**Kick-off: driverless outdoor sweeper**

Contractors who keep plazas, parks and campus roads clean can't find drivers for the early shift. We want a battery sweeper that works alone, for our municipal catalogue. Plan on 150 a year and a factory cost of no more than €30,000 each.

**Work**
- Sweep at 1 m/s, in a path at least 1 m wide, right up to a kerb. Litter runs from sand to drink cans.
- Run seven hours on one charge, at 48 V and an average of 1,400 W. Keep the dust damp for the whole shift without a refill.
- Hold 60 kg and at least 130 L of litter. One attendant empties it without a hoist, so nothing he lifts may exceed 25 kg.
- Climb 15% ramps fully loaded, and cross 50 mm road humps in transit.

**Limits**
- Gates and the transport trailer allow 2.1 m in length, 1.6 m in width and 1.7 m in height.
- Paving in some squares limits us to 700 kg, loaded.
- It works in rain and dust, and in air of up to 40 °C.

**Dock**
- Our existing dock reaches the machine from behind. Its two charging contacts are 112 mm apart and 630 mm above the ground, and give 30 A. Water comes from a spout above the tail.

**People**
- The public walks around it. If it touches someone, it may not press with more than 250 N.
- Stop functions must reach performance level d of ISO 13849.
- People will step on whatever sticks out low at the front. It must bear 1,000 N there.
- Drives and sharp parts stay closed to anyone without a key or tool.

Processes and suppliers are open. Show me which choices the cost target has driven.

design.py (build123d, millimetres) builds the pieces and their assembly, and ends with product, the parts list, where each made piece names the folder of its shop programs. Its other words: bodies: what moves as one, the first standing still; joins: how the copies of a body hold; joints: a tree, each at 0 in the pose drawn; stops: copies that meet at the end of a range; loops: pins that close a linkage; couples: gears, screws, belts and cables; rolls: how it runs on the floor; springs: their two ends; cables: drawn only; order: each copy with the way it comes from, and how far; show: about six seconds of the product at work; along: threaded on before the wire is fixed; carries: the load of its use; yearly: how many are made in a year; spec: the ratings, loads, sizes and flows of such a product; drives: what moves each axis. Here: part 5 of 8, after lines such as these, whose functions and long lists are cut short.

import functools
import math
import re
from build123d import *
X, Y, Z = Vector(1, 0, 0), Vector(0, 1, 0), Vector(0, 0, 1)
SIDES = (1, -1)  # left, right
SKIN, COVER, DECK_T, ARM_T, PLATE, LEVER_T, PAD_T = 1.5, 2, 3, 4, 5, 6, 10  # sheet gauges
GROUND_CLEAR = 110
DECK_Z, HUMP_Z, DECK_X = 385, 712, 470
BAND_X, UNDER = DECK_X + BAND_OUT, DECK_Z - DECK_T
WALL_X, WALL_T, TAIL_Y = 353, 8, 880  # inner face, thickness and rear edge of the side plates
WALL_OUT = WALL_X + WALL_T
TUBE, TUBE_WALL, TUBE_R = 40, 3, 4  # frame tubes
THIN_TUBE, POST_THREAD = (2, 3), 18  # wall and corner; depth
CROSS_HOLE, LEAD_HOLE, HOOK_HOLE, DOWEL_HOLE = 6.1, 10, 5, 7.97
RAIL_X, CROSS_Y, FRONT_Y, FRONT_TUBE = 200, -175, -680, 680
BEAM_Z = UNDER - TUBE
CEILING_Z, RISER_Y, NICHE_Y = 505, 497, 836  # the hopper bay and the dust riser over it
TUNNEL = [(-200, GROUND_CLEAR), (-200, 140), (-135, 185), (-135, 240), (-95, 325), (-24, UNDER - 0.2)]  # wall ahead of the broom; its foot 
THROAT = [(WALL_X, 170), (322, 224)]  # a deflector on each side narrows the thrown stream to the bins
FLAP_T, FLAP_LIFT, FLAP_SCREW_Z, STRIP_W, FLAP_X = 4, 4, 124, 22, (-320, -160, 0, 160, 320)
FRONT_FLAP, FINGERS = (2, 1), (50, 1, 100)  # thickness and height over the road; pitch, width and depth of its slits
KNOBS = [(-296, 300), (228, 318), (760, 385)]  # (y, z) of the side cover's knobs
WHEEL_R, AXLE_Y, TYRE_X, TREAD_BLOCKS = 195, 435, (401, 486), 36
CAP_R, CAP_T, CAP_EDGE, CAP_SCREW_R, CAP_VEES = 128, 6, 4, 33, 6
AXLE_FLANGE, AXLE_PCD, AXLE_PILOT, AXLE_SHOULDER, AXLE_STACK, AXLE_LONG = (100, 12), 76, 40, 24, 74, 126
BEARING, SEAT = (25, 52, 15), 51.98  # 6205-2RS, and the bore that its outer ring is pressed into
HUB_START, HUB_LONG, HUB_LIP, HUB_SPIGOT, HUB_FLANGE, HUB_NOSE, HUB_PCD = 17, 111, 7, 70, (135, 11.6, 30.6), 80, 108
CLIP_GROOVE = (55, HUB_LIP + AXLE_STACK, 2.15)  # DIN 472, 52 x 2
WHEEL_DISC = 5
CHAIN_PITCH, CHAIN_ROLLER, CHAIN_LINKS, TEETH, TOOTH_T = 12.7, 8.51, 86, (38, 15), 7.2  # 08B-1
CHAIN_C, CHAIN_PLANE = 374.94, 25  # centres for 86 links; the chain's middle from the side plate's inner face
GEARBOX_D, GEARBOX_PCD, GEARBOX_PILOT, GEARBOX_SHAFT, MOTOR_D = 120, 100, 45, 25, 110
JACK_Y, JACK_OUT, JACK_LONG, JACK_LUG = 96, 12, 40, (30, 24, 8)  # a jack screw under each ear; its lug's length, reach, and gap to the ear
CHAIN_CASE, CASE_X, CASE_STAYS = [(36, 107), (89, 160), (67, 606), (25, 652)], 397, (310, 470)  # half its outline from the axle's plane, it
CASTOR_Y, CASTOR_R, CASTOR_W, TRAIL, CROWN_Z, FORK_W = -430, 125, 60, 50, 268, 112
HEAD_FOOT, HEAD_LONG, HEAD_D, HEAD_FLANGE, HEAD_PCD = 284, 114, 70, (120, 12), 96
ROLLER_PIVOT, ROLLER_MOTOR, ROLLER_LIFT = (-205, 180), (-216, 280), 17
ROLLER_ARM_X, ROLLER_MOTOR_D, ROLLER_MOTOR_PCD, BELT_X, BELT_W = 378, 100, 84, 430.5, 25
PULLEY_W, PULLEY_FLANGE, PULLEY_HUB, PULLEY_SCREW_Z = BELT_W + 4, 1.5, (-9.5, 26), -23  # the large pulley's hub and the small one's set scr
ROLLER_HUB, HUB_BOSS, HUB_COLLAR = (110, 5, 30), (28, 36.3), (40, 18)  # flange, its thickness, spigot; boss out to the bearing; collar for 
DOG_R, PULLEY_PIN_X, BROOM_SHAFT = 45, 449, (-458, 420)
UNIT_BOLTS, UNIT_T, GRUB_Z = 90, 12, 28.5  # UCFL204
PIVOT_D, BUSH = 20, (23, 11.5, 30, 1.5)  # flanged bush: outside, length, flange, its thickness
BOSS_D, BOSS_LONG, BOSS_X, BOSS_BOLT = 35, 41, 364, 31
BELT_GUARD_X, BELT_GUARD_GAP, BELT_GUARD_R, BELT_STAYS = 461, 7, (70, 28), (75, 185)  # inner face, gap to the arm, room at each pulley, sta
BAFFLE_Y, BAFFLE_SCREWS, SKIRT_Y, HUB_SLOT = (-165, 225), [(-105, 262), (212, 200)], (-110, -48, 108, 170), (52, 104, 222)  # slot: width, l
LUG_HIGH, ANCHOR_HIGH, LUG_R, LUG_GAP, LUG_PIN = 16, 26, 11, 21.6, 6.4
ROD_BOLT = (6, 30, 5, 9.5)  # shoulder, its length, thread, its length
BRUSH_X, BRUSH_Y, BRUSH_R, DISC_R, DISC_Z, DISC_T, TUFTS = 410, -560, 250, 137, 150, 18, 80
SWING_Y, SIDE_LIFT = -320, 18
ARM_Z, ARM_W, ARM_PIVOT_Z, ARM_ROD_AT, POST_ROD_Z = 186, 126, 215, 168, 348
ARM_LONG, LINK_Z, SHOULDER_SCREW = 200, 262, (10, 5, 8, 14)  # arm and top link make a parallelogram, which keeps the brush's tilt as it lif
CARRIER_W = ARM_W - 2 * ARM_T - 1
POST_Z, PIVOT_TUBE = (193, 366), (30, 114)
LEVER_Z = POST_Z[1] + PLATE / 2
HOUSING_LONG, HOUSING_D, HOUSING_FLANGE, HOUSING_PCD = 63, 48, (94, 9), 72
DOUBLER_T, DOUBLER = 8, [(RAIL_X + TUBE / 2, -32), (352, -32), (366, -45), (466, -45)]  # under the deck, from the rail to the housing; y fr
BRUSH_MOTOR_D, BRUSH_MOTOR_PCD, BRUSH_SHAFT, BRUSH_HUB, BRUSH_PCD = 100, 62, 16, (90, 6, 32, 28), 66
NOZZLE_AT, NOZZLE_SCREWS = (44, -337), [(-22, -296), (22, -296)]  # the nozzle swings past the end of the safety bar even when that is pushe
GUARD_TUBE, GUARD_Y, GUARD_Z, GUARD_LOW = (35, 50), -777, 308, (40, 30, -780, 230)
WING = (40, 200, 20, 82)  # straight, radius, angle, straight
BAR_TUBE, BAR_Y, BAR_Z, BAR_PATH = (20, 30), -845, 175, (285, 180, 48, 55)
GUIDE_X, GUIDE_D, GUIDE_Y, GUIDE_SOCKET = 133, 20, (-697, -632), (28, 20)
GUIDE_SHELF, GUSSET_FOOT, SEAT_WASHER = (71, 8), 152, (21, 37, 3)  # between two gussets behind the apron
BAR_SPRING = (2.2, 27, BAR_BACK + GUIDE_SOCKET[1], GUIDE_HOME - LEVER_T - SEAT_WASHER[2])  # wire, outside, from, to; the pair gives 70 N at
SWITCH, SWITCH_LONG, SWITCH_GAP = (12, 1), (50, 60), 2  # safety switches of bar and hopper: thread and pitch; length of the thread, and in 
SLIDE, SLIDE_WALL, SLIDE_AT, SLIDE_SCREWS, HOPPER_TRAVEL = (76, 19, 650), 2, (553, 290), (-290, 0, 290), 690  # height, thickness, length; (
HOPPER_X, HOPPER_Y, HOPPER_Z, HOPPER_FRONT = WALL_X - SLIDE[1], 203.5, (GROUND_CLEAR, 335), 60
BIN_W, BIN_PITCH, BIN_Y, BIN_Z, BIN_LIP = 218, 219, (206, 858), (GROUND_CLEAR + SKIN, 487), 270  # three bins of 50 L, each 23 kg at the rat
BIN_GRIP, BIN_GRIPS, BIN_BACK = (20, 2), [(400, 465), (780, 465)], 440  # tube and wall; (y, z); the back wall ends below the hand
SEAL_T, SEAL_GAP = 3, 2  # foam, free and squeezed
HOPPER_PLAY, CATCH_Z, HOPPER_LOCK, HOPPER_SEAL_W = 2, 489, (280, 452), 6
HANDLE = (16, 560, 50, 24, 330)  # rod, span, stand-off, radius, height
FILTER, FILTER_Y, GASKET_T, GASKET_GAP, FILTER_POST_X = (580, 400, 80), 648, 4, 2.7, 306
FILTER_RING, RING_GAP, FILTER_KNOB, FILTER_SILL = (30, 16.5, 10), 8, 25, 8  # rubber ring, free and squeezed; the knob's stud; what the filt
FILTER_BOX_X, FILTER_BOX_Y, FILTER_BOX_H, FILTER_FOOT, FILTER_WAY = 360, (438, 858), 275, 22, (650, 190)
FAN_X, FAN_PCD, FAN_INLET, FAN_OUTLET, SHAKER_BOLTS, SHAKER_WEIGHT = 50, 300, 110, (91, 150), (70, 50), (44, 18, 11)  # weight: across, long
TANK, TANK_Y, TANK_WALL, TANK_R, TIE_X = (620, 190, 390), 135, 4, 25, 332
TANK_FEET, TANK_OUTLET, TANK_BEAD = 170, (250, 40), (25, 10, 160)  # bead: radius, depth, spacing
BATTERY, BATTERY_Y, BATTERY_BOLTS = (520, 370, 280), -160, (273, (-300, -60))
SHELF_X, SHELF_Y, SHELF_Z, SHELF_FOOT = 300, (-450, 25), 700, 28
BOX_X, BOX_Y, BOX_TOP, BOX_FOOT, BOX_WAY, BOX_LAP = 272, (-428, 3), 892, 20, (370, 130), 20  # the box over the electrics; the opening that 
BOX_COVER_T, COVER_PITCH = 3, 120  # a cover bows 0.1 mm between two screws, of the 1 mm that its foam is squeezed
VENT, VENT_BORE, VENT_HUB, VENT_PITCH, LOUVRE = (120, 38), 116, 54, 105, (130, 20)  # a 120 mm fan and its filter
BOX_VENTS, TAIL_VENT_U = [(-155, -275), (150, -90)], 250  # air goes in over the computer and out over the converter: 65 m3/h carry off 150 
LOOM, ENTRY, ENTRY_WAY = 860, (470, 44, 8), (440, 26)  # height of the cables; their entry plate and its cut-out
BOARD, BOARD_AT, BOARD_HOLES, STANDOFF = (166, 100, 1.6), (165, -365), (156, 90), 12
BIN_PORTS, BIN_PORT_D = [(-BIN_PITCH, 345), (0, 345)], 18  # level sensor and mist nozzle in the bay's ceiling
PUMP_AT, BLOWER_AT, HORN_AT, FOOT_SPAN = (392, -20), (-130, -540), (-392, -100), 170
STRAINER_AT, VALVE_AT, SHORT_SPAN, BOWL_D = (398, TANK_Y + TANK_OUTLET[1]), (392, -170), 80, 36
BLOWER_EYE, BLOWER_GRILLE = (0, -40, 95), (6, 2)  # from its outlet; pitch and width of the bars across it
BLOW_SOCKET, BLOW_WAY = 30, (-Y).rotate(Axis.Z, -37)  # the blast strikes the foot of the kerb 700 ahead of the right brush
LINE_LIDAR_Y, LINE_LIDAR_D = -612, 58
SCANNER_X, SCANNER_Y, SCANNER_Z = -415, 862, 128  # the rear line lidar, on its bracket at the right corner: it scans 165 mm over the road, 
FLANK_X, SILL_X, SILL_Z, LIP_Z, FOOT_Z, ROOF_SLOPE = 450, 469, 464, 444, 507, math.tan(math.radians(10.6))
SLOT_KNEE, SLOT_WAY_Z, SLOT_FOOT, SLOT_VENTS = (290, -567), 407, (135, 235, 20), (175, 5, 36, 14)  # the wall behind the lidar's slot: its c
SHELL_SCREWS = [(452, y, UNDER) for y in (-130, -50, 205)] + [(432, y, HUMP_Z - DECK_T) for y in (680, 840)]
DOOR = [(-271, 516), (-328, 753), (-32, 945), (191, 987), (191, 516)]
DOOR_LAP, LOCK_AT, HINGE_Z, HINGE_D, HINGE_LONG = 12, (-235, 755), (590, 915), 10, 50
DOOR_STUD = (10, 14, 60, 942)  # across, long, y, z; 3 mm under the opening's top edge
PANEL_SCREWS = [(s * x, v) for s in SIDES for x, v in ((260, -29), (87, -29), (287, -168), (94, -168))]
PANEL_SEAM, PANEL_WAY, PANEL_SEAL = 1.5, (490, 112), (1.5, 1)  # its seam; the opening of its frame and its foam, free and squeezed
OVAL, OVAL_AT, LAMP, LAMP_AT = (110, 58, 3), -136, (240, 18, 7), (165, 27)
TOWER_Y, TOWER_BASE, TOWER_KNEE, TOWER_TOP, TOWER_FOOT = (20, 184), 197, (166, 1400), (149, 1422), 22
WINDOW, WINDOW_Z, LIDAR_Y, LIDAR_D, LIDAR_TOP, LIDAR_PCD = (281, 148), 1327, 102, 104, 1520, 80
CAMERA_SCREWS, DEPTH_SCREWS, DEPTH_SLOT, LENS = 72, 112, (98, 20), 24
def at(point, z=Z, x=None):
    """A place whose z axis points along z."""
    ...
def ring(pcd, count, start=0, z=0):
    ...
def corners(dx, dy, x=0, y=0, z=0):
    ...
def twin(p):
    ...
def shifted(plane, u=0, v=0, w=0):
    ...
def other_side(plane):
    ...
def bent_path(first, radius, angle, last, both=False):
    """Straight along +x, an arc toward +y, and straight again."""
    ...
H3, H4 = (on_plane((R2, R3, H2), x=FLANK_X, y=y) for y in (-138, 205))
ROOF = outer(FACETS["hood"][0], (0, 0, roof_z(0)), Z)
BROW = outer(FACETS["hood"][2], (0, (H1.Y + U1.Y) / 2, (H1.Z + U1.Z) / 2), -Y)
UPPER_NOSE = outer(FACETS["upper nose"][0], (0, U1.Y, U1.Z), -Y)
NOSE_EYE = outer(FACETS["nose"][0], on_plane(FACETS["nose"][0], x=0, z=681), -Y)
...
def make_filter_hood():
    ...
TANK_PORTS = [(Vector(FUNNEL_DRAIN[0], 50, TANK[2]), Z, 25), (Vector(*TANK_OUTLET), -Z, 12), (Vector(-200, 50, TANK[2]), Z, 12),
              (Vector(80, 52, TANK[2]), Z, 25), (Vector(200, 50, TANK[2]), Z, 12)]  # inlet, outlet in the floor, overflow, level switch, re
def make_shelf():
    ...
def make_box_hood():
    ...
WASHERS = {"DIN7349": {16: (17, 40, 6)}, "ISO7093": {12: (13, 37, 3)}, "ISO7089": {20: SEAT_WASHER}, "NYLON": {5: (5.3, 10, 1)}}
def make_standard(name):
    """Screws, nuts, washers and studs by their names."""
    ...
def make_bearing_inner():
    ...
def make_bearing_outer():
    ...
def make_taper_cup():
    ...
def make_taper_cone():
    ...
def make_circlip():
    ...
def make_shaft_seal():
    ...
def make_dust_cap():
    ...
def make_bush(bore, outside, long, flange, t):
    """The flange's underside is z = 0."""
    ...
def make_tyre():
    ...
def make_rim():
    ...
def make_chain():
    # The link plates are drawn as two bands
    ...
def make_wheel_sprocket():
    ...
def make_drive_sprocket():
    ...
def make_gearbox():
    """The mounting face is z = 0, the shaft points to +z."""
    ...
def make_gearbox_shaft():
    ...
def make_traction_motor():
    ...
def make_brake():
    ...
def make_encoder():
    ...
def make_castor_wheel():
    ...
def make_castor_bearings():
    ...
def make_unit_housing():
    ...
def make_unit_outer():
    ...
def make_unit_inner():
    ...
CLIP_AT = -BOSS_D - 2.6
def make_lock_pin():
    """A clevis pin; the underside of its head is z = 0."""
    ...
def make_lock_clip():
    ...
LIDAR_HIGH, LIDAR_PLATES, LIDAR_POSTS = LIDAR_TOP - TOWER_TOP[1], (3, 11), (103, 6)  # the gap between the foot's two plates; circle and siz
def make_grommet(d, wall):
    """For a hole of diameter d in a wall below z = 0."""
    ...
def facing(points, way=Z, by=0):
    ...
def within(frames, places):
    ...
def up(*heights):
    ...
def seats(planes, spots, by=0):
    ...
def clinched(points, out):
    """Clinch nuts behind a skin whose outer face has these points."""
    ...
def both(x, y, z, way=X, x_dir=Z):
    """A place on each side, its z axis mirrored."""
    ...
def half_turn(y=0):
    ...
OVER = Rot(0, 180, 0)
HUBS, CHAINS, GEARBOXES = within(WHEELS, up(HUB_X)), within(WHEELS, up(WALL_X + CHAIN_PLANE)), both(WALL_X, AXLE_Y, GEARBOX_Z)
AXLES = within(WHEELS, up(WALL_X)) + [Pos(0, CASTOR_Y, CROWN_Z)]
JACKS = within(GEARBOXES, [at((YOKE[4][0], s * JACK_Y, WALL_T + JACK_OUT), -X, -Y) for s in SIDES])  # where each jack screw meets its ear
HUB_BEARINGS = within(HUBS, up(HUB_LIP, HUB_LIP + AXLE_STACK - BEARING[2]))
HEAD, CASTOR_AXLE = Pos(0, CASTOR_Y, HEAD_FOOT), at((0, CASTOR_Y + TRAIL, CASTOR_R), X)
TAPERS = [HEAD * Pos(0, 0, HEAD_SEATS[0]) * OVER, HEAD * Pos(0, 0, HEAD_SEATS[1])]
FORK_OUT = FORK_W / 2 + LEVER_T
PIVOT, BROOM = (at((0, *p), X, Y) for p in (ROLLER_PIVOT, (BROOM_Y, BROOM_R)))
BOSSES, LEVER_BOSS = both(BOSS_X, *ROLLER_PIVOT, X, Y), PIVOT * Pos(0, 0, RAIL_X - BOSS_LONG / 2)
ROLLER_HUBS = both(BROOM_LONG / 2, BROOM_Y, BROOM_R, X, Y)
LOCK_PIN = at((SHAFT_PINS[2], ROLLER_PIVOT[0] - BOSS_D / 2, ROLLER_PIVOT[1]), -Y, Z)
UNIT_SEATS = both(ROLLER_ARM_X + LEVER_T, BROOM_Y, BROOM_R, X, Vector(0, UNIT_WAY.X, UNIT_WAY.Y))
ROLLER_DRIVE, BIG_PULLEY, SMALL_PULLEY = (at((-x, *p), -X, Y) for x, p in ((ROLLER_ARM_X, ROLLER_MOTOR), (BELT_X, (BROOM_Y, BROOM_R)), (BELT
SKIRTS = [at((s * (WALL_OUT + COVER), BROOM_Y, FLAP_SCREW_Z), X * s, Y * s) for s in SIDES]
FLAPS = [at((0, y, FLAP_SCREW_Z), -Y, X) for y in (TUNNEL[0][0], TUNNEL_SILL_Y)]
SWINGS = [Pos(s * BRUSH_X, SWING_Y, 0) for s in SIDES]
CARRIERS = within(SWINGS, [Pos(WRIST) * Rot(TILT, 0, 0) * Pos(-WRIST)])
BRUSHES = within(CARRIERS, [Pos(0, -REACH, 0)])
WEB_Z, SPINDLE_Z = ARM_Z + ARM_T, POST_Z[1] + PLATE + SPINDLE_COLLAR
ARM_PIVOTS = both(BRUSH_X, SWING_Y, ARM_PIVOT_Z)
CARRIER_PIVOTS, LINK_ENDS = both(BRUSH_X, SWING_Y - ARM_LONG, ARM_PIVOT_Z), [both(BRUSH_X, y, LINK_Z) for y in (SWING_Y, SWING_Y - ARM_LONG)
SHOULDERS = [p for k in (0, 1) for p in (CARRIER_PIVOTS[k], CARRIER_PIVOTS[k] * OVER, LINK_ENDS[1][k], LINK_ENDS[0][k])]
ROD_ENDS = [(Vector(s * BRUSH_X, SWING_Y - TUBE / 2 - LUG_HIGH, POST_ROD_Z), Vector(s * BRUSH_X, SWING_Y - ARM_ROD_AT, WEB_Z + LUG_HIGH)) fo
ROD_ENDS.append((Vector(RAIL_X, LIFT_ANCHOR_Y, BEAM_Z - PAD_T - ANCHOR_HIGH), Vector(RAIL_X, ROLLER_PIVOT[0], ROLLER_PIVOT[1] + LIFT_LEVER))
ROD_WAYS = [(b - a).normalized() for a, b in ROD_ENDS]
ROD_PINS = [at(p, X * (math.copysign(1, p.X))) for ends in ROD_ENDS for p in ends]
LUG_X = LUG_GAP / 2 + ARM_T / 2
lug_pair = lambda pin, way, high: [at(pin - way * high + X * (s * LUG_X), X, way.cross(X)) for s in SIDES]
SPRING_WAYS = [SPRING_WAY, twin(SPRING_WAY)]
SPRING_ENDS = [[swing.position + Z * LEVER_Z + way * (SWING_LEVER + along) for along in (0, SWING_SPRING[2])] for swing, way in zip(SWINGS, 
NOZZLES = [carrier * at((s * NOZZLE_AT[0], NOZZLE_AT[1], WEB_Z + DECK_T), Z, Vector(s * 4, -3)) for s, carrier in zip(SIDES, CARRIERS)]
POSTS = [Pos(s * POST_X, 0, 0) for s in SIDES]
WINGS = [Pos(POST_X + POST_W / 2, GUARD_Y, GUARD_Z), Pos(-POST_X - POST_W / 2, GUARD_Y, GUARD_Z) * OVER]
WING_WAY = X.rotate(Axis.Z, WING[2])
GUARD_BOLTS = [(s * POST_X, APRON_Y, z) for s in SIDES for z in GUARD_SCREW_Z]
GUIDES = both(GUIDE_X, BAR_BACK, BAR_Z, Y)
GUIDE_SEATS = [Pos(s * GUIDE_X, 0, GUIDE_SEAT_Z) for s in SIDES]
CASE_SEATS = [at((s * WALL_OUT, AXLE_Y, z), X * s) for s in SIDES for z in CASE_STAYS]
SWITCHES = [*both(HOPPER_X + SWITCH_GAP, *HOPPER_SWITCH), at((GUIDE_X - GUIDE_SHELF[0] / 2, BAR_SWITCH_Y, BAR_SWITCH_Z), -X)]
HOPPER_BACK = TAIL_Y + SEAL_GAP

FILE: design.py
SLIDES = both(WALL_X, *SLIDE_AT, -X, Y)
BINS = [Pos(k * BIN_PITCH, 0, 0) for k in (1, 0, -1)]
THROAT_WAYS = [THROAT_RUN.normalized(), twin(THROAT_RUN.normalized())]
SHAKER_SEAT, FILTER_POSTS = Pos(0, FILTER_Y, FRAME_Z + DECK_T), both(FILTER_POST_X, FILTER_Y, HUMP_Z, Z, X)
FAN_SEAT, BLOWER_HUB = Pos(FAN_X, FILTER_Y, FILTER_TOP), (BLOWER * Pos(BLOWER_EYE)).position
SHAKER_HUB = SHAKER_SEAT.position + Vector(0, -48, 42)
TANK_SEAT, TANK_TOP = Vector(0, TANK_Y, DECK_Z + TUBE + SKIN), DECK_Z + TUBE + SKIN + TANK[2]
LEVEL_SEAT, BIN_SEATS = Pos(TANK_SEAT + TANK_PORTS[3][0]), facing([(*p, CEILING_Z) for p in BIN_PORTS])
FRONT_LIDAR, REAR_LIDAR = Pos(0, LINE_LIDAR_Y, DECK_Z + DECK_T), at((SCANNER_X, SCANNER_Y + ARM_T + 42, SCANNER_Z), Z, -X)
CHARGE_SEAT = at((0, CHARGE_SCREWS[0].Y, CHARGE_SCREWS[0].Z), Y, X)
BOARD_Z = SHELF_Z - DECK_T + STANDOFF
VENTS = [Pos(*BOX_VENTS[0], BOX_TOP), shifted(TAIL_VENT, w=-SKIN - VENT[1]).location]
LOUVRES = [VENTS[0] * Pos(0, 0, VENT[1]), Pos(*BOX_VENTS[1], BOX_TOP), TAIL_VENT.location]
BOX_SIDES = both(BOX_X, BOX_MIDDLE, BOX_WAY_Z, X, Y)
ENTRY_SEATS = {name: at((0, y, LOOM), Y * -s, X) for name, y, s in zip(ENTRIES, BOX_Y, SIDES)}
PANEL_SEAT = shifted(UPPER_NOSE, w=PANEL_SEAL[1] - SKIN)

DOOR_X = FLANK_X + SKIN + SEAL_GAP
HINGE_X = FLANK_X + SKIN + DECK_T + HINGE_D / 2
HINGE_Y = DOOR[-1][0] + math.sqrt((HINGE_D / 2) ** 2 - (HINGE_X - DOOR_X - COVER) ** 2)
HINGES = [Pos(s * HINGE_X, HINGE_Y, z) for s in SIDES for z in HINGE_Z]
LOCKS = [*both(DOOR_X + COVER, *LOCK_AT, X, LOCK_WAY), *both(HOPPER_LOCK[0], HOPPER_BACK + COVER, HOPPER_LOCK[1], Y)]
CAMERAS, BARRELS = [NOSE_EYE, TAIL_EYE], [POD_EYE, POCKET_EYE, other_side(POCKET_EYE)]
DEPTHS, LAMPS = [BROW, TAIL_DEPTH, SIDE_POD_EYE, other_side(SIDE_POD_EYE)], [LAMP_SEAT, other_side(LAMP_SEAT), TAIL_LAMP]
LIDAR = Pos(0, LIDAR_Y, TOWER_TOP[1])
SHELL_BOLTS = [Vector(s * x, y, z) for s in SIDES for x, y, z in SHELL_SCREWS]
GROMMETS = {  # hole, wall, and each place with the piece that it sits in
    "Small deck grommet": (SMALL_WAY, DECK_T, [(Pos(x, y, DECK_Z), "Deck-1") for x, y, d in DECK_WAYS if d == SMALL_WAY]),
    "Large deck grommet": (LARGE_WAY, DECK_T, [(Pos(s * x, y, z), host) for (x, y, _), z, host in ((BRUSH_WAY, DECK_Z, "Deck-1"), (HUMP_WAY, HUMP_Z, "Hump-1")) for s in SIDES]
                           + [(Pos(*SPILL_WAY[:2], DECK_Z), "Deck-1")]),
    "Wall grommet": (LARGE_WAY, WALL_T, [(at((WALL_OUT, *NICHE_WAY[:2]), X), "Side plate-1")]),
    **{f"{name} slot grommet": (size, SKIN, [(at((x, SLOT_KNEE[1] + SKIN, SLOT_WAY_Z), Y), "Slot wall-1") for x, d in SLOT_WAYS if d == size]) for name, size in (("Small", SMALL_WAY), ("Large", LARGE_WAY))},
    "Bar grommet": (LEAD_HOLE, THIN_TUBE[0], [(at((0, BAR_Y + BAR_TUBE[0] / 2, BAR_Z), Y), "Safety bar-1")]),
    "Filter grommet": (SMALL_WAY, SKIN, [(Pos(*SHAKER_WAY[:2], FILTER_TOP), "Filter hood-1")]),
}

PLACES = {  # a piece that isn't listed stands once, as it is built
    "Side plate": [Pos(WALL_X, 0, 0), Pos(-WALL_OUT, 0, 0)],
    "Arch back": within([Pos(0, TAIL_Y - COVER / 2, 0)], half_turn()),

    "Cross tube": [at((0, CROSS_Y, UNDER - TUBE / 2), X, Y)],
    "Front tube": [at((0, FRONT_Y, UNDER - TUBE / 2), X, Y)],
    "Rail": both(RAIL_X, (CROSS_Y + FRONT_Y) / 2, UNDER - TUBE / 2, Y),
    "Castor pad": [Pos(0, CASTOR_Y, BEAM_Z - PAD_T)],
    "Doubler": [Pos(0, 0, UNDER - DOUBLER_T / 2) * turn for turn in (Location(), OVER)],
    "Dust strip": [Pos(s * (WALL_X - (SLIDE[1] - HOPPER_PLAY) / 2), (TAIL_Y + BIN_Y[0]) / 2, GROUND_CLEAR + 4) for s in SIDES],
    "Deflector": [at(Vector(s * THROAT[0][0], THROAT[0][1], UNDER) + Z.cross(way) * (s * DECK_T / 2), way.cross(Z), way) for s, way in zip(SIDES, THROAT_WAYS)],
    "Tank foot": both(TANK_FEET, TANK_Y, DECK_Z + TUBE / 2, Y),
    "Case stay": CASE_SEATS,
    "Guide shelf": GUIDE_SEATS,
    "Guide stop": [Pos(s * GUIDE_X, 0, 0) for s in SIDES],
    "Jack lug": within(JACKS, [Pos(0, -JACK_OUT, JACK_LUG[2])]),
    "Stop post": [at(p - Z * STOP_POST_PROFILE[-1][1], Z, X) for p in STOP_POSTS],
    "Spring anchor": [at(ends[1], Z, Z.cross(way)) for ends, way in zip(SPRING_ENDS, SPRING_WAYS)],
    "Filter stop": [Pos(0, FILTER_Y + s * (FILTER[1] / 2 + 0.5 + DECK_T / 2), HUMP_Z) for s in SIDES],
    "Cover stay": both(WALL_OUT, *KNOBS[2]),
    "Filter post": FILTER_POSTS,
    "Rod lug": [lug for ends in ROD_ENDS[:2] for lug in lug_pair(ends[0], -Y, LUG_HIGH)],
    "Arm lug": [lug for ends in ROD_ENDS[:2] for lug in lug_pair(ends[1], Z, LUG_HIGH)],
    "Anchor lug": lug_pair(ROD_ENDS[2][0], -Z, ANCHOR_HIGH),
    "Apron gusset": [Pos(s * GUIDE_X + k * (GUIDE_SHELF[0] + PLATE) / 2, 0, 0) for s in SIDES for k in SIDES],
    "Blow tube": [at((*BLOWER_AT, DECK_Z + BLOW_SOCKET), BLOW_WAY.cross(Z), -Z)],
    "Bolt pad": facing(DECK_PADS[2:], -Z) + [p for y, z in KNOBS[:2] for p in both(BAND_X - DECK_T, y, z, -X)],
    "Flap nut": facing([(x, TUNNEL[0][0], FLAP_SCREW_Z) for x in FLAP_X], Y, COVER),
    "Deck nut": facing(SHELF_SCREWS + FILTER_BOX_SCREWS, -Z, DECK_T),
    "Foot nut": facing(FOOT_SCREWS + PLINTH_SCREWS + SLOT_SCREWS, -Z, DECK_T),
    "Unit nut": facing(UNIT_SCREWS + BOX_SCREWS, -Z, DECK_T) + within([ISOLATOR_SEAT], facing(ISOLATOR_SCREWS, -Z, DECK_T)) + facing(LINE_LIDAR_SCREWS, -Z, DECK_T),
    "Tail nut": clinched(CHARGE_SCREWS, Y),
    "Scanner nut": facing(SCANNER_SCREWS, -Y),
    "Release nut": within([RELEASE_SEAT], facing(RELEASE_SCREWS, -Z, DECK_T)),
    **{name: [place for place, _ in spots] for name, (_, _, spots) in GROMMETS.items()},

    "Stub axle": AXLES,
    "Axle screw": within(AXLES[:2], facing(ring(AXLE_PCD, 4, 45, WALL_T))) + within(AXLES[2:], facing(ring(AXLE_PCD, 4, 45, PAD_T))),
    "Axle washer": within(AXLES, up(AXLE_SHOULDER + AXLE_STACK)),
    "Axle nut": within(AXLES, up(AXLE_SHOULDER + AXLE_STACK + WASHERS["DIN7349"][16][2])) + [CASTOR_AXLE * OVER * Pos(0, 0, FORK_OUT)],
    "Wheel hub": HUBS,
    "Bearing inner ring": HUB_BEARINGS,
    "Bearing outer ring": HUB_BEARINGS,
    "Bearing spacer": within(HUBS, up(HUB_LIP + BEARING[2])),
    "Circlip": within(HUBS, up(CLIP_GROOVE[1])),
    "Wheel sprocket": CHAINS,
    "Sprocket screw": within(CHAINS, facing(ring(HUB_PCD, 4, 45), -Z, TOOTH_T / 2)),
    "Chain": CHAINS,
    "Chain case": within(half_turn(AXLE_Y), [Pos(CASE_X, 0, 0)]),
    "Sprocket cap": within(half_turn(AXLE_Y), [Pos(CASE_X, 0, 0)]),
    "Case screw": within(CASE_SEATS, up(CASE_X - WALL_OUT)),
    "Rim": HUBS,
    "Tyre": HUBS,
    "Wheel bolt": within(HUBS, facing(ring(HUB_PCD, 4, 0, HUB_FLANGE[2] + WHEEL_DISC))),
    "Wheel cap": within(HUBS, up(HUB_LONG)),
    "Cap screw": within(HUBS, facing(ring(2 * CAP_SCREW_R, 2, 0, HUB_LONG + CAP_T))),
    **dict.fromkeys(("Gearbox", "Gearbox shaft", "Traction motor", "Brake", "Encoder"), GEARBOXES),
    "Gearbox yoke": within(GEARBOXES, up(WALL_T)),
    "Gearbox screw": within(GEARBOXES, facing(ring(GEARBOX_PCD, 4, 0, WALL_T + ARM_T))),
    "Jack screw": within(JACKS, up(JACK_LONG)),
    "Jack nut": within(JACKS, up(JACK_LUG[2] + PAD_T)),
    "Drive sprocket": within(GEARBOXES, up(CHAIN_PLANE)),
    "Set screw": within(GEARBOXES, [at((21.5, 0, CHAIN_PLANE + 14), X)]) + within(UNIT_SEATS, [at((16, 0, GRUB_Z), X)]),

    "Castor head": [HEAD],
    "Head screw": within([HEAD], facing(ring(HEAD_PCD, 4, 45, HEAD_FACE), -Z, HEAD_FLANGE[1])),
    "Taper cup": TAPERS,
    "Taper cone": TAPERS,
    "Shaft seal": [HEAD],
    "Dust cap": [HEAD * Pos(0, 0, HEAD_LONG)],
    "Fork crown": AXLES[2:],
    "Fork leg": [Pos(s * (FORK_W + LEVER_T) / 2, CASTOR_Y, 0) for s in SIDES],
    "Castor wheel": [CASTOR_AXLE],
    "Castor bearings": [CASTOR_AXLE],
    "Castor bolt": [CASTOR_AXLE * Pos(0, 0, FORK_OUT)],

    "Pivot shaft": [PIVOT],
    "Bush": within(ARM_PIVOTS, [turn * Pos(0, 0, PIVOT_TUBE[1] / 2) for turn in (Location(), OVER)]) + both(WALL_OUT, *ROLLER_PIVOT),
    "Arm boss": BOSSES,
    "Lever boss": [LEVER_BOSS],
    "Lift lever": within([PIVOT], up(RAIL_X + LUG_X, RAIL_X - LUG_X)),
    "Idler arm": [PIVOT * Pos(0, 0, ROLLER_ARM_X)],
    "Drive arm": [PIVOT * Pos(0, 0, -ROLLER_ARM_X - LEVER_T)],
    "Boss bolt": facing([(x, *ROLLER_PIVOT) for x in SHAFT_PINS[:2]], -Y, BOSS_D / 2),
    "Boss nut": facing([(x, *ROLLER_PIVOT) for x in SHAFT_PINS[:2]], Y, BOSS_D / 2),
    "Lock pin": [LOCK_PIN],
    "Lock clip": [LOCK_PIN * Pos(0, 0, CLIP_AT)],
    **dict.fromkeys(("Unit housing", "Unit outer ring", "Unit inner ring"), UNIT_SEATS),
    "Unit bolt": within(UNIT_SEATS, facing(ring(UNIT_BOLTS, 2, 0, UNIT_T))),
    "Unit cap": UNIT_SEATS[:1],
    "Arm nut": within(UNIT_SEATS, facing(ring(UNIT_BOLTS, 2), -Z, LEVER_T)),
    "Roller hub": ROLLER_HUBS,
    "Dowel": within(ROLLER_HUBS, facing(ring(2 * DOG_R, 2, 0, ROLLER_HUB[1] - 20))),
    "Broom shaft": [BROOM],
    "Hub pin": [ROLLER_HUBS[1] * at((-HUB_COLLAR[0] / 2, 0, HUB_PIN_Z), X)],
    "Broom core": [BROOM],
    "Broom bristles": [BROOM],
    "Roller motor": [ROLLER_DRIVE],
    "Roller motor shaft": [ROLLER_DRIVE],
    "Roller motor screw": within([ROLLER_DRIVE], facing(ring(ROLLER_MOTOR_PCD, 4, 45, LEVER_T))),
    "Roller pulley": [BIG_PULLEY],
    "Pulley pin": [BIG_PULLEY * at((-20, 0, PULLEY_PIN_X - BELT_X), X)],
    "Motor pulley": [SMALL_PULLEY],
    "Pulley screw": [SMALL_PULLEY * at((13, 0, PULLEY_SCREW_Z), X)],
    "Belt": [at(BIG_PULLEY.position, -X, Vector(0, -BELT_WAY.X, -BELT_WAY.Y))],
    "Belt stay": within([PIVOT], facing(STAYS_AT, -Z, ROLLER_ARM_X + LEVER_T)),
    "Belt guard": [PIVOT * Pos(0, 0, -BELT_GUARD_X - SKIN)],
    "Belt guard screw": within([PIVOT], facing(STAYS_AT, -Z, BELT_GUARD_X + SKIN)),
    "Rod housing": [at(a, way, X * math.copysign(1, a.X)) for (a, _), way in zip(ROD_ENDS, ROD_WAYS)],
    "Rod ram": [at(b, way, X * math.copysign(1, b.X)) for (_, b), way in zip(ROD_ENDS, ROD_WAYS)],
    "Rod bolt": within(ROD_PINS, up(-ROD_BOLT[1] / 2)),
    "Rod nut": within(ROD_PINS, [OVER * Pos(0, 0, ROD_BOLT[1] / 2)]),
    "Baffle": [Pos(WALL_OUT, 0, 0), Pos(-WALL_OUT - COVER, 0, 0)],
    "Baffle nut": within(SKIRTS, facing([(u, 0, 0) for u in SKIRT_SPOTS], -Z, COVER)),
    "Baffle screw": [at((s * (WALL_OUT + COVER), *p), X * s) for s in SIDES for p in BAFFLE_SCREWS],
    "Skirt": [SKIRTS[0], SKIRTS[1] * Pos(0, 0, FLAP_T) * OVER],
    "Skirt strip": within(SKIRTS, [Rot(0, 0, turn) * Pos(sum(SKIRT_STRIP) / 2, 0, FLAP_T) for turn in (0, 180)]),
    "Skirt screw": within(SKIRTS, facing([(u, 0, FLAP_T + DECK_T) for u in SKIRT_SPOTS])),
    "Front flap": FLAPS[:1],
    "Front flap screw": within(FLAPS[:1], facing([(u, 0, FRONT_FLAP[0] + DECK_T) for u in FLAP_X])),
    "Flap": FLAPS[1:],
    "Flap strip": [flap * Pos(0, 0, t) for flap, t in zip(FLAPS, (FRONT_FLAP[0], FLAP_T))],
    "Flap screw": within(FLAPS[1:], facing([(u, 0, FLAP_T + DECK_T) for u in FLAP_X])),

    "Swing housing": within(SWINGS, up(UNDER)),
    "Swing bush": within(SWINGS, [Pos(0, 0, UNDER) * OVER, Pos(0, 0, UNDER + HOUSING_LONG)]),
    "Housing screw": facing(HOUSING_SCREWS, Z, HOUSING_FLANGE[1]),
    "Swing spindle": within(SWINGS, up(SPINDLE_Z)),
    "Spindle washer": within(SWINGS, up(SPINDLE_Z + SPINDLE_LONG)),
    "Spindle nut": within(SWINGS, up(SPINDLE_Z + SPINDLE_LONG + WASHERS["DIN7349"][16][2])),
    "Swing lever": [SWINGS[0] * Pos(0, 0, LEVER_Z), SWINGS[1] * Pos(0, 0, LEVER_Z) * OVER],
    "Swing post": within(SWINGS, up(POST_Z[0])),
    "Pivot tube": within(ARM_PIVOTS, up(-PIVOT_TUBE[1] / 2)),
    "Swing spring": [at(ends[0], way, Z) for ends, way in zip(SPRING_ENDS, SPRING_WAYS)],
    "Link boss": within(LINK_ENDS[0], up(TUBE / 2)),
    "Top link": both(BRUSH_X + CARRIER_W / 2 + 0.5, SWING_Y - ARM_LONG / 2, LINK_Z, X, Y),
    "Brush arm": SWINGS,
    "Motor carrier": CARRIERS,
    "Bracket nut": within(CARRIERS, facing([(*p, ARM_Z) for p in NOZZLE_SCREWS], -Z)),
    "Shoulder screw": within(SHOULDERS, up(CARRIER_W / 2)),
    "Carrier nut": within(SHOULDERS[:3] + SHOULDERS[4:7], [Pos(0, 0, CARRIER_W / 2 - ARM_T) * OVER]),
    "Arm pin": within(ARM_PIVOTS, [OVER * Pos(0, 0, -ARM_W / 2)]),
    "Pivot washer": within(ARM_PIVOTS, [OVER * Pos(0, 0, ARM_W / 2)]),
    "Pivot nut": within(ARM_PIVOTS, [OVER * Pos(0, 0, ARM_W / 2 + 3)]),
    "Brush motor": within(BRUSHES, up(WEB_Z)),
    "Brush shaft": within(BRUSHES, up(WEB_Z)),
    "Brush motor screw": within(BRUSHES, facing(ring(BRUSH_MOTOR_PCD, 4, 45, ARM_Z), -Z)),
    "Brush hub": within(BRUSHES, up(DISC_Z)),
    "Brush pin": within(BRUSHES, [at((-14, 0, DISC_Z + BRUSH_PIN_Z), X)]),
    **dict.fromkeys(("Brush disc", "Straw bristles", "Brown bristles"), BRUSHES),
    "Disc screw": within(BRUSHES, facing(ring(BRUSH_PCD, 3, 30, DISC_Z - 8), -Z)),
    "Nozzle bracket": [CARRIERS[0] * Pos(0, 0, WEB_Z + DECK_T / 2), CARRIERS[1] * Pos(0, 0, WEB_Z + DECK_T / 2) * OVER],
    "Nozzle": NOZZLES,
    "Nozzle screw": [p for carrier, nozzle in zip(CARRIERS, NOZZLES) for p in (*within([carrier], facing([(*q, WEB_Z + DECK_T) for q in NOZZLE_SCREWS])), nozzle * OVER * Pos(0, 0, DECK_T))],

    "Post back": POSTS,
    "Post face": POSTS,
    "Weld nut": facing(GUARD_BOLTS, -Y, DECK_T),
    "Guard bar": [at((0, GUARD_Y, GUARD_Z), X, Y)],
    "Guard rail": [at((0, *GUARD_LOW[2:]), X, Y)],
    "Guard wing": WINGS,
    "Wing cap": within(WINGS, [at(bent_path(*WING)[1], WING_WAY, Z.cross(WING_WAY))]),
    "Guard screw": facing(GUARD_BOLTS, Y, ARM_T),
    **dict.fromkeys(("Safety bar", "Contact edge"), [Pos(0, BAR_Y, BAR_Z)]),
    "Bar tray": [Pos(0, 0, BAR_Z - BAR_TUBE[1] / 2 - DECK_T)],
    **dict.fromkeys(("Guide socket", "Guide rod"), GUIDES),
    "Guide pin": within(GUIDES, [at((-GUIDE_SOCKET[0] / 2, 0, GUIDE_SOCKET[1] / 2), X)]),
    "Bar spring": within(GUIDES, up(GUIDE_SOCKET[1])),
    "Spring seat": both(GUIDE_X, BAR_SPRING[3], BAR_Z, Y),
    "Guide rail": within(GUIDE_SEATS, [at((0, GUIDE_MIDDLE, 0), -Z, X)]),
    "Guide carriage": within(GUIDE_SEATS, [at((0, y, 0), -Z, X) for y in GUIDE_Y]),
    "Guide plate": both(GUIDE_X, 0, GUIDE_PLATE_Z, Z, X),
    "Guide screw": within(GUIDE_SEATS, facing(GUIDE_BOLTS, Z, GUIDE_SHELF[1])),
    "Carriage screw": within(both(GUIDE_X, 0, GUIDE_PLATE_Z, Z, X), facing(CARRIAGE_SCREWS, -Z)),
    "Safety switch": SWITCHES,
    "Switch nut": within(SWITCHES[:2], up(WALL_OUT - HOPPER_X - SWITCH_GAP)) + within(SWITCHES[2:], up(PLATE)),

    **dict.fromkeys(("Outer rail", "Middle rail", "Inner rail"), SLIDES),
    "Rail screw": within(SLIDES, facing([(along, 0, SLIDE_WALL) for along in SLIDE_SCREWS])),
    "Tub screw": within(SLIDES, facing([(along, 0, SLIDE[1] - SLIDE_WALL) for along in SLIDE_SCREWS], -Z)),
    "Tub nut": within(SLIDES, facing([(along, 0, SLIDE[1] + SKIN) for along in SLIDE_SCREWS])),
    "Bin stop": [Pos(0, BIN_Y[1] + 1 + DECK_T / 2, BIN_Z[0])],
    "Bin floor": BINS,
    "Bin side": within(BINS, [Pos(s * (BIN_W - SKIN) / 2, 0, 0) for s in SIDES]),
    "Bin grip": within(BINS, facing([(0, *p) for p in BIN_GRIPS], X)),
    "Hopper door": [at((0, HOPPER_BACK, HOPPER_DOOR_Z), Y, -X)],
    "Hopper seal": [Pos(0, HOPPER_BACK, 0)],
    "Hopper handle": [at((0, HOPPER_BACK + COVER, HANDLE[4]), Y, -X)],
    "Filter gasket": [Pos(0, FILTER_Y, HUMP_Z)],
    "Filter": [Pos(0, FILTER_Y, HUMP_Z + GASKET_GAP)],
    "Shaker frame": [SHAKER_SEAT * Pos(0, 0, -DECK_T)],
    "Shaker": [SHAKER_SEAT],
    "Shaker weight": [at(SHAKER_HUB, -Y, -Z)],
    "Shaker stud": within([SHAKER_SEAT], facing(corners(*SHAKER_BOLTS, z=-DECK_T))),
    "Shaker nut": within([SHAKER_SEAT], facing(corners(*SHAKER_BOLTS, z=5))),
    "Star knob": [at((s * (BAND_X + COVER), y, z), X * s) for s in SIDES for y, z in KNOBS],
    "Lift spring": FILTER_POSTS,
    "Filter ring": within(FILTER_POSTS, up(FRAME_Z + DECK_T - HUMP_Z)),
    "Filter knob": within(FILTER_POSTS, up(FRAME_Z + DECK_T + RING_GAP - HUMP_Z)),
    "Filter front": [Pos(0, FILTER_BOX_Y[0], 0)],
    **dict.fromkeys(("Filter back", "Filter lid"), [Pos(0, FILTER_BOX_Y[1], 0)]),
    "Lid nut": clinched(FILTER_LID_SCREWS, Y),
    "Lid screw": facing(FILTER_LID_SCREWS, Y, SKIN),
    "Filter box screw": facing(FILTER_BOX_SCREWS, Z, SKIN),
    **dict.fromkeys(("Fan housing", "Fan motor", "Impeller"), [FAN_SEAT]),
    "Fan nut": within([FAN_SEAT], clinched(ring(FAN_PCD, 4, 0), Z)),
    "Fan screw": within([FAN_SEAT], facing(ring(FAN_PCD, 4, 0, 3))),
    "Tank tray": [Pos(0, TANK_Y, DECK_Z + TUBE)],
    "Tank": [Pos(TANK_SEAT)],
    "Tank inlet": facing([TANK_SEAT + TANK_PORTS[0][0]]),
    "Tank outlet": [at(TANK_SEAT + TANK_PORTS[1][0], -Z, X)],
    "Tank overflow": facing([TANK_SEAT + TANK_PORTS[2][0]]),
    "Tank return": facing([TANK_SEAT + TANK_PORTS[4][0]]),
    "Level switch": [LEVEL_SEAT],
    "Bin sensor": BIN_SEATS[:1],
    "Bin nozzle": BIN_SEATS[1:],
    "Bulkhead nut": BIN_SEATS,
    "Tank bar": [Pos(0, TANK_Y, TANK_TOP)],
    "Tie rod": both(TIE_X, TANK_Y, TANK_TOP + 16, Z, X),
    "Tie nut": both(TIE_X, TANK_Y, TANK_TOP + DECK_T, Z, X),
    "Pump": [Pos(*PUMP_AT, DECK_Z)],
    "Strainer": [Pos(*STRAINER_AT, DECK_Z)],
    "Valve": [Pos(*VALVE_AT, DECK_Z)],
    "Blower": [BLOWER],
    "Blower impeller": [BLOWER * at(BLOWER_EYE, X)],
    "Horn": [Pos(*HORN_AT, DECK_Z)],
    "Foot screw": facing(FOOT_SCREWS[:6], Z, 4) + facing(FOOT_SCREWS[6:] + PLINTH_SCREWS, Z, 3),
    "Slot screw": facing(SLOT_SCREWS, Z, SKIN),

    "Battery": [Pos(0, BATTERY_Y, DECK_Z)],
    "Battery bolt": facing(DECK_PADS[:4], Z, DECK_T + 4),
    "Shelf screw": facing(SHELF_SCREWS, Z, DECK_T),
    **{name: [Pos(x, y, SHELF_Z) for x, y in unit[4]] for name, unit in UNITS.items()},
    "Isolator": [ISOLATOR_SEAT],
    "Unit screw": facing(UNIT_SCREWS, Z, 2) + within([ISOLATOR_SEAT], facing(ISOLATOR_SCREWS, Z, 2)),
    "Box seal": up(SHELF_Z),
    "Box end": half_turn(BOX_MIDDLE),
    "Box screw": facing(BOX_SCREWS, Z, SEAL_GAP + COVER),
    "Cover nut": within(BOX_SIDES, facing(COVER_SCREWS, -Z, COVER)),
    "Cover seal": BOX_SIDES,
    "Box cover": within(BOX_SIDES, up(SEAL_GAP)),
    "Cover screw": within(BOX_SIDES, facing(COVER_SCREWS, Z, SEAL_GAP + BOX_COVER_T)),
    **dict.fromkeys(("Vent fan", "Vent rotor"), VENTS),
    "Vent filter": LOUVRES,

    "Vent screw": within(VENTS[:1], facing(VENT_SCREWS, -Z, COVER)) + within(VENTS[1:], facing(VENT_SCREWS, -Z)),
    "Louvre screw": within(LOUVRES[1:2], facing(VENT_SCREWS, -Z, COVER)),
    **{name: [seat] for name, seat in ENTRY_SEATS.items()},
    "Entry nut": within(ENTRY_SEATS.values(), facing(ENTRY_SCREWS, -Z, COVER)),
    "Entry screw": within(ENTRY_SEATS.values(), facing(ENTRY_SCREWS, Z, ENTRY[2])),
    "Plinth screw": facing(LINE_LIDAR_SCREWS, Z, DECK_T + 3),
    "Standoff": facing(BOARD_POSTS, Z, -DECK_T),
    "Output board": [Pos(*BOARD_AT, BOARD_Z)],
    "Board screw": facing(BOARD_POSTS, Z, BOARD_Z + BOARD[2] - SHELF_Z),
    "Lidar plinth": [Pos(0, 0, DECK_Z)],
    "Line lidar": [FRONT_LIDAR, REAR_LIDAR],
    **dict.fromkeys(("Charge block", "Charge plates"), [CHARGE_SEAT]),
    **dict.fromkeys(("Release base", "Release lever"), [RELEASE_SEAT]),
    "Release screw": within([RELEASE_SEAT], facing(RELEASE_SCREWS, Z, 3)),
    "Tail screw": facing(CHARGE_SCREWS, Y, 6),
    "Scanner screw": facing(SCANNER_SCREWS, Y, ARM_T + 3),

    "Flash end": half_turn(H3.Y + SKIN / 2),
    "Hinge pad": [at((s * (FLANK_X + SKIN), DOOR[-1][0] + 7, z - HINGE_LONG / 4), X * s, Y) for s in SIDES for z in HINGE_Z],
    "Hinge pin half": HINGES,
    "Hinge socket half": HINGES,
    "Door": [Pos(DOOR_X, 0, 0), Pos(-DOOR_X - COVER, 0, 0)],
    "Door seal": [Pos(DOOR_X - SEAL_T, 0, 0), Pos(-DOOR_X, 0, 0)],
    "Door stud": both(DOOR_X, *DOOR_STUD[2:], -X),
    **dict.fromkeys(("Lock barrel", "Lock plug", "Lock cam", "Lock nut"), LOCKS),
    "Shell nut": facing(SHELL_BOLTS, Z, DECK_T + SKIN),
    "Shell screw": facing(SHELL_BOLTS, -Z),
    "Roof nut": clinched(TOWER_SCREWS + DISPLAY_SCREWS, ROOF.z_dir) + clinched(FUNNEL_SCREWS, REAR_ROOF.z_dir),
    "Roof screw": facing(TOWER_SCREWS, ROOF.z_dir, SKIN) + facing(DISPLAY_SCREWS, ROOF.z_dir, COVER) + facing(FUNNEL_SCREWS, REAR_ROOF.z_dir, SKIN + WASHERS["NYLON"][5][2]),
    "Sealing washer": facing(FUNNEL_SCREWS, REAR_ROOF.z_dir, SKIN),
    "Roof gland": [at(ROOF_WAY, ROOF.z_dir, X)],
    "Fan duct": [at(DUCT_MOUTH, Y, -X)],
    "Panel frame": [shifted(UPPER_NOSE, w=-2 * SKIN).location],
    "Panel nut": within([UPPER_NOSE.location], facing(PANEL_SCREWS, -Z, 2 * SKIN)),
    "Panel seal": [shifted(UPPER_NOSE, w=-SKIN).location],
    "Service panel": [PANEL_SEAT.location],
    "Panel screw": seats([PANEL_SEAT], PANEL_SCREWS, SKIN),
    "Oval": [shifted(PANEL_SEAT, 0, OVAL_AT, SKIN).location],
    "Tail hatch": [TAIL.location],
    "Hatch nut": within([TAIL.location], facing(HATCH_SCREWS, -Z, SKIN)),
    "Hatch screw": seats([TAIL], HATCH_SCREWS, SKIN),
    "Window": [at((0, TOWER_Y[0] + SKIN, WINDOW_Z), Y, X)],
    "Display": [at((0, DISPLAY_Y, WINDOW_Z), -Y, X)],
    "Display screw": facing(DISPLAY_BOLTS, Y, COVER),
    **dict.fromkeys(("Lidar foot", "Lidar base", "Lidar window", "Lidar cap"), [LIDAR]),
    "Lidar screw": within([LIDAR], facing(ring(LIDAR_PCD, 4, 45), -Z, SKIN)),
    "Lidar post": within([LIDAR], facing(ring(LIDAR_POSTS[0], 4))),
    **dict.fromkeys(("Antenna", "Antenna nut"), [ANTENNA_SEAT]),
    "Funnel tail": facing([FUNNEL_OUTLET], REAR_ROOF.z_dir, SKIN),
    "Lamp": [p.location for p in LAMPS],
    "Camera": [p.location for p in CAMERAS],
    "Barrel camera": [p.location for p in BARRELS],
    "Depth camera": [p.location for p in DEPTHS],
    "Camera screw": seats(CAMERAS, [(s * CAMERA_SCREWS / 2, 0) for s in SIDES]) + seats(DEPTHS, [(s * DEPTH_SCREWS / 2, 0) for s in SIDES]),
    **dict.fromkeys(("Stop body", "Stop head", "Stop nut"), [STOP_SEAT.location]),
    **dict.fromkeys(("Reset button", "Reset nut"), [RESET_SEAT.location]),
}
STANDARD = {  # fasteners by their standard names; screws without a lock nut go in with medium threadlocker, but not those of filter lid and tail hatch
    "Weld nut": "DIN929 M8", "Flap nut": "CLINCH M6", "Tail nut": "CLINCH M5", "Axle screw": "ISO7380 M8x20", "Axle washer": "DIN7349 M16", "Axle nut": "ISO7040 M16",
    "Sprocket screw": "ISO7380 M8x20", "Wheel bolt": "ISO4762 M12x20", "Cap screw": "ISO7380 M5x12", "Gearbox screw": "ISO4762 M8x25", "Set screw": "ISO4026 M6x6",
    "Head screw": "ISO4762 M10x25", "Castor bolt": "ISO4017 M16x150", "Boss bolt": "ISO4762 M6x45", "Boss nut": "ISO7040 M6", "Unit bolt": "ISO4762 M10x25", "Dowel": "ISO2338 8x20",
    "Roller motor screw": "ISO4762 M6x16", "Pulley pin": "ISO8752 6x40", "Pulley screw": "ISO4026 M4x4", "Rod nut": "ISO7040 M5", "Arm nut": "DIN929 M10", "Belt guard screw": "ISO7380 M8x12",
    "Deck nut": "CLINCH M6", "Foot nut": "CLINCH M5", "Unit nut": "CLINCH M4", "Bracket nut": "CLINCH M5", "Plinth screw": "ISO7380 M4x12", "Shaker stud": "STUD M5x16",
    "Baffle nut": "CLINCH M6", "Baffle screw": "ISO7380 M6x10", "Skirt screw": "ISO7380 M6x16", "Flap screw": "ISO7380 M5x12", "Housing screw": "ISO4762 M8x20",
    "Pivot washer": "ISO7093 M12", "Pivot nut": "ISO7040 M12", "Carrier nut": "ISO7040 M8", "Brush motor screw": "ISO7380 M6x12", "Brush pin": "ISO8752 5x28", "Disc screw": "ISO4762 M6x16", "Nozzle screw": "ISO7380 M5x10",
    "Guard screw": "ISO4762 M8x16", "Guide screw": "ISO4762 M5x14", "Guide pin": "ISO8752 5x28", "Spring seat": "ISO7089 M20", "Carriage screw": "ISO4762 M5x16",
    "Jack screw": f"ISO4017 M8x{JACK_LONG}", "Jack nut": "ISO4032 M8", "Scanner nut": "CLINCH M5", "Scanner screw": "ISO7380 M5x10", "Release nut": "CLINCH M5", "Release screw": "ISO7380 M5x10",
    "Slot screw": "ISO7380 M5x8", "Vent screw": "ISO4762 M4x45", "Louvre screw": "ISO7380 M4x8",
    "Spindle washer": "DIN7349 M16", "Spindle nut": "ISO7040 M16", "Case screw": "ISO7380 M8x12", "Hub pin": "ISO8752 6x40", "Front flap screw": "ISO7380 M6x12",
    "Rail screw": "ISO7380 M6x10", "Tub screw": "ISO7380 M5x6", "Tub nut": "CLINCH M5", "Shaker nut": "ISO7040 M5", "Lid nut": "CLINCH M5", "Lid screw": "ISO7380 M5x10", "Hatch nut": "CLINCH M5", "Hatch screw": "ISO7380 M5x10",
    "Box screw": "ISO7380 M4x10", "Cover nut": "CLINCH M5", "Entry nut": "CLINCH M4", "Entry screw": "ISO7380 M4x16", "Sealing washer": "NYLON M5",
    "Filter box screw": "ISO7380 M6x10", "Fan nut": "CLINCH M6", "Fan screw": "ISO7380 M6x10", "Tie rod": "ROD M8x460", "Tie nut": "ISO7040 M8", "Foot screw": "ISO7380 M5x10",
    "Battery bolt": "ISO4762 M8x16", "Shelf screw": "ISO7380 M6x10", "Unit screw": "ISO7380 M4x8", "Standoff": "STANDOFF M3x12", "Board screw": "ISO7380 M3x6", "Tail screw": "ISO7380 M5x10",
    "Shell nut": "CLINCH M6", "Shell screw": "ISO7380 M6x10", "Roof nut": "CLINCH M5", "Roof screw": "ISO7380 M5x8", "Panel nut": "CLINCH M4", "Panel screw": "ISO7380 M4x8",
    "Display screw": "ISO7380 M4x8", "Lidar screw": "ISO7380 M5x10", "Camera screw": "ISO7380 M3x6",
}


def placed(name, piece=None):
    piece = make_standard(STANDARD[name]) if piece is None else piece
    return [place * piece for place in PLACES.get(name, [Location()])]


if __name__ == "__main__":
    assembly = Compound(children=[
        make_hood(),  # Hood-1
        make_rear_roof(),  # Rear roof-1
        make_tail_slope(),  # Tail slope-1
        make_tail(),  # Tail-1
        make_upper_nose(),  # Upper nose-1
        make_nose(),  # Nose-1
        make_nose_sill(),  # Nose sill-1
        make_nose_pod(),  # Nose pod-1
        make_tower(),  # Tower-1
        make_tower_front(),  # Tower front-1
        make_tower_back(),  # Tower back-1
        make_left_hood_cheek(),  # Left hood cheek-1
        make_right_hood_cheek(),  # Right hood cheek-1
        make_left_upper_cheek(),  # Left upper cheek-1
        make_right_upper_cheek(),  # Right upper cheek-1
        make_left_lower_cheek(),  # Left lower cheek-1
        make_right_lower_cheek(),  # Right lower cheek-1
        make_left_sill_corner(),  # Left sill corner-1
        make_right_sill_corner(),  # Right sill corner-1
        make_left_sill_front(),  # Left sill front-1
        make_right_sill_front(),  # Right sill front-1
        make_left_sill(),  # Left sill-1
        make_right_sill(),  # Right sill-1
        make_left_flank(),  # Left flank-1
        make_right_flank(),  # Right flank-1
        make_left_rear_flank(),  # Left rear flank-1
        make_right_rear_flank(),  # Right rear flank-1
        make_left_pod(),  # Left pod-1
        make_right_pod(),  # Right pod-1
        make_left_pocket(),  # Left pocket-1
        make_right_pocket(),  # Right pocket-1
        make_left_flash(),  # Left flash-1
        make_right_flash(),  # Right flash-1
        make_funnel(),  # Funnel-1
        make_tunnel_wall(),  # Tunnel wall-1
        make_bay_ceiling(),  # Bay ceiling-1
        make_tail_panel(),  # Tail panel-1
        make_scanner_bracket(),  # Scanner bracket-1
        make_slot_wall(),  # Slot wall-1
        make_slot_roof(),  # Slot roof-1
        make_left_side_cover(),  # Left side cover-1
        make_right_side_cover(),  # Right side cover-1
        make_display_stand(),  # Display stand-1
        make_hopper_tub(),  # Hopper tub-1
        make_filter_hood(),  # Filter hood-1
        make_deck(),  # Deck-1
        make_front_bevel(),  # Front bevel-1
        make_front_band(),  # Front band-1
        make_hump(),  # Hump-1
        make_left_arch(),  # Left arch-1
        make_right_arch(),  # Right arch-1
        make_tunnel_sill(),  # Tunnel sill-1
        make_apron(),  # Apron-1
        make_shelf(),  # Shelf-1
        make_box_hood(),  # Box hood-1
        *placed("Side plate", make_side_plate()),  # Side plate
        *placed("Arch back", make_arch_back()),  # Arch back
        *placed("Cross tube", make_cross_tube()),  # Cross tube
        *placed("Front tube", make_front_tube()),  # Front tube
        *placed("Rail", make_rail()),  # Rail
        *placed("Castor pad", make_castor_pad()),  # Castor pad
        *placed("Doubler", make_doubler()),  # Doubler
        *placed("Dust strip", make_dust_strip()),  # Dust strip
        *placed("Deflector", make_deflector()),  # Deflector
        *placed("Tank foot", make_tank_foot()),  # Tank foot
        *placed("Case stay", make_case_stay()),  # Case stay
        *placed("Guide shelf", make_guide_shelf()),  # Guide shelf
        *placed("Guide stop", make_guide_stop()),  # Guide stop
        *placed("Jack lug", make_jack_lug()),  # Jack lug
        *placed("Stop post", make_stop_post()),  # Stop post
        *placed("Spring anchor", make_spring_anchor()),  # Spring anchor
        *placed("Filter stop", make_filter_stop()),  # Filter stop
        *placed("Cover stay", make_cover_stay()),  # Cover stay
        *placed("Filter post", make_filter_post()),  # Filter post
        *placed("Rod lug", make_rod_lug()),  # Rod lug
        *placed("Arm lug", make_arm_lug()),  # Arm lug
        *placed("Anchor lug", make_anchor_lug()),  # Anchor lug
        *placed("Apron gusset", make_apron_gusset()),  # Apron gusset
        *placed("Blow tube", make_blow_tube()),  # Blow tube
        *placed("Bolt pad", make_bolt_pad()),  # Bolt pad
        *placed("Flap nut"),  # Flap nut
        *placed("Deck nut"),  # Deck nut
        *placed("Foot nut"),  # Foot nut
        *placed("Unit nut"),  # Unit nut
        *placed("Tail nut"),  # Tail nut
        *placed("Scanner nut"),  # Scanner nut
        *placed("Release nut"),  # Release nut
        *placed("Small deck grommet", make_grommet(*GROMMETS["Small deck grommet"][:2])),  # Small deck grommet
        *placed("Large deck grommet", make_grommet(*GROMMETS["Large deck grommet"][:2])),  # Large deck grommet
        *placed("Wall grommet", make_grommet(*GROMMETS["Wall grommet"][:2])),  # Wall grommet
        *placed("Small slot grommet", make_grommet(*GROMMETS["Small slot grommet"][:2])),  # Small slot grommet
        *placed("Large slot grommet", make_grommet(*GROMMETS["Large slot grommet"][:2])),  # Large slot grommet
        *placed("Bar grommet", make_grommet(*GROMMETS["Bar grommet"][:2])),  # Bar grommet
        *placed("Filter grommet", make_grommet(*GROMMETS["Filter grommet"][:2])),  # Filter grommet
        *placed("Stub axle", make_stub_axle()),  # Stub axle
        *placed("Axle screw"),  # Axle screw
        *placed("Axle washer"),  # Axle washer
        *placed("Axle nut"),  # Axle nut
        *placed("Wheel hub", make_wheel_hub()),  # Wheel hub
        *placed("Bearing inner ring", make_bearing_inner()),  # Bearing inner ring
        *placed("Bearing outer ring", make_bearing_outer()),  # Bearing outer ring
        *placed("Bearing spacer", make_bearing_spacer()),  # Bearing spacer
        *placed("Circlip", make_circlip()),  # Circlip
        *placed("Wheel sprocket", make_wheel_sprocket()),  # Wheel sprocket
        *placed("Sprocket screw"),  # Sprocket screw
        *placed("Chain", make_chain()),  # Chain
        *placed("Chain case", make_chain_case()),  # Chain case
        *placed("Sprocket cap", make_sprocket_cap()),  # Sprocket cap
        *placed("Case screw"),  # Case screw
        *placed("Rim", make_rim()),  # Rim
        *placed("Tyre", make_tyre()),  # Tyre
        *placed("Wheel bolt"),  # Wheel bolt
        *placed("Wheel cap", make_wheel_cap()),  # Wheel cap
        *placed("Cap screw"),  # Cap screw
        *placed("Gearbox", make_gearbox()),  # Gearbox
        *placed("Gearbox shaft", make_gearbox_shaft()),  # Gearbox shaft
        *placed("Traction motor", make_traction_motor()),  # Traction motor
        *placed("Brake", make_brake()),  # Brake
        *placed("Encoder", make_encoder()),  # Encoder
        *placed("Gearbox yoke", make_gearbox_yoke()),  # Gearbox yoke
        *placed("Gearbox screw"),  # Gearbox screw
        *placed("Jack screw"),  # Jack screw
        *placed("Jack nut"),  # Jack nut
        *placed("Drive sprocket", make_drive_sprocket()),  # Drive sprocket
        *placed("Set screw"),  # Set screw
        *placed("Castor head", make_castor_head()),  # Castor head
        *placed("Head screw"),  # Head screw
        *placed("Taper cup", make_taper_cup()),  # Taper cup
        *placed("Taper cone", make_taper_cone()),  # Taper cone
        *placed("Shaft seal", make_shaft_seal()),  # Shaft seal
        *placed("Dust cap", make_dust_cap()),  # Dust cap
        *placed("Fork crown", make_fork_crown()),  # Fork crown
        *placed("Fork leg", make_fork_leg()),  # Fork leg
        *placed("Castor wheel", make_castor_wheel()),  # Castor wheel
        *placed("Castor bearings", make_castor_bearings()),  # Castor bearings
        *placed("Castor bolt"),  # Castor bolt
        *placed("Pivot shaft", make_pivot_shaft()),  # Pivot shaft
        *placed("Bush", make_bush(PIVOT_D, *BUSH)),  # Bush
        *placed("Arm boss", make_arm_boss()),  # Arm boss
        *placed("Lever boss", make_lever_boss()),  # Lever boss
        *placed("Lift lever", make_lift_lever()),  # Lift lever
        *placed("Idler arm", make_idler_arm()),  # Idler arm
        *placed("Drive arm", make_drive_arm()),  # Drive arm
        *placed("Boss bolt"),  # Boss bolt
        *placed("Boss nut"),  # Boss nut
        *placed("Lock pin", make_lock_pin()),  # Lock pin
        *placed("Lock clip", make_lock_clip()),  # Lock clip
        *placed("Unit housing", make_unit_housing()),  # Unit housing
        *placed("Unit outer ring", make_unit_outer()),  # Unit outer ring
        *placed("Unit inner ring", make_unit_inner()),  # Unit inner ring
        *placed("Unit bolt"),  # Unit bolt
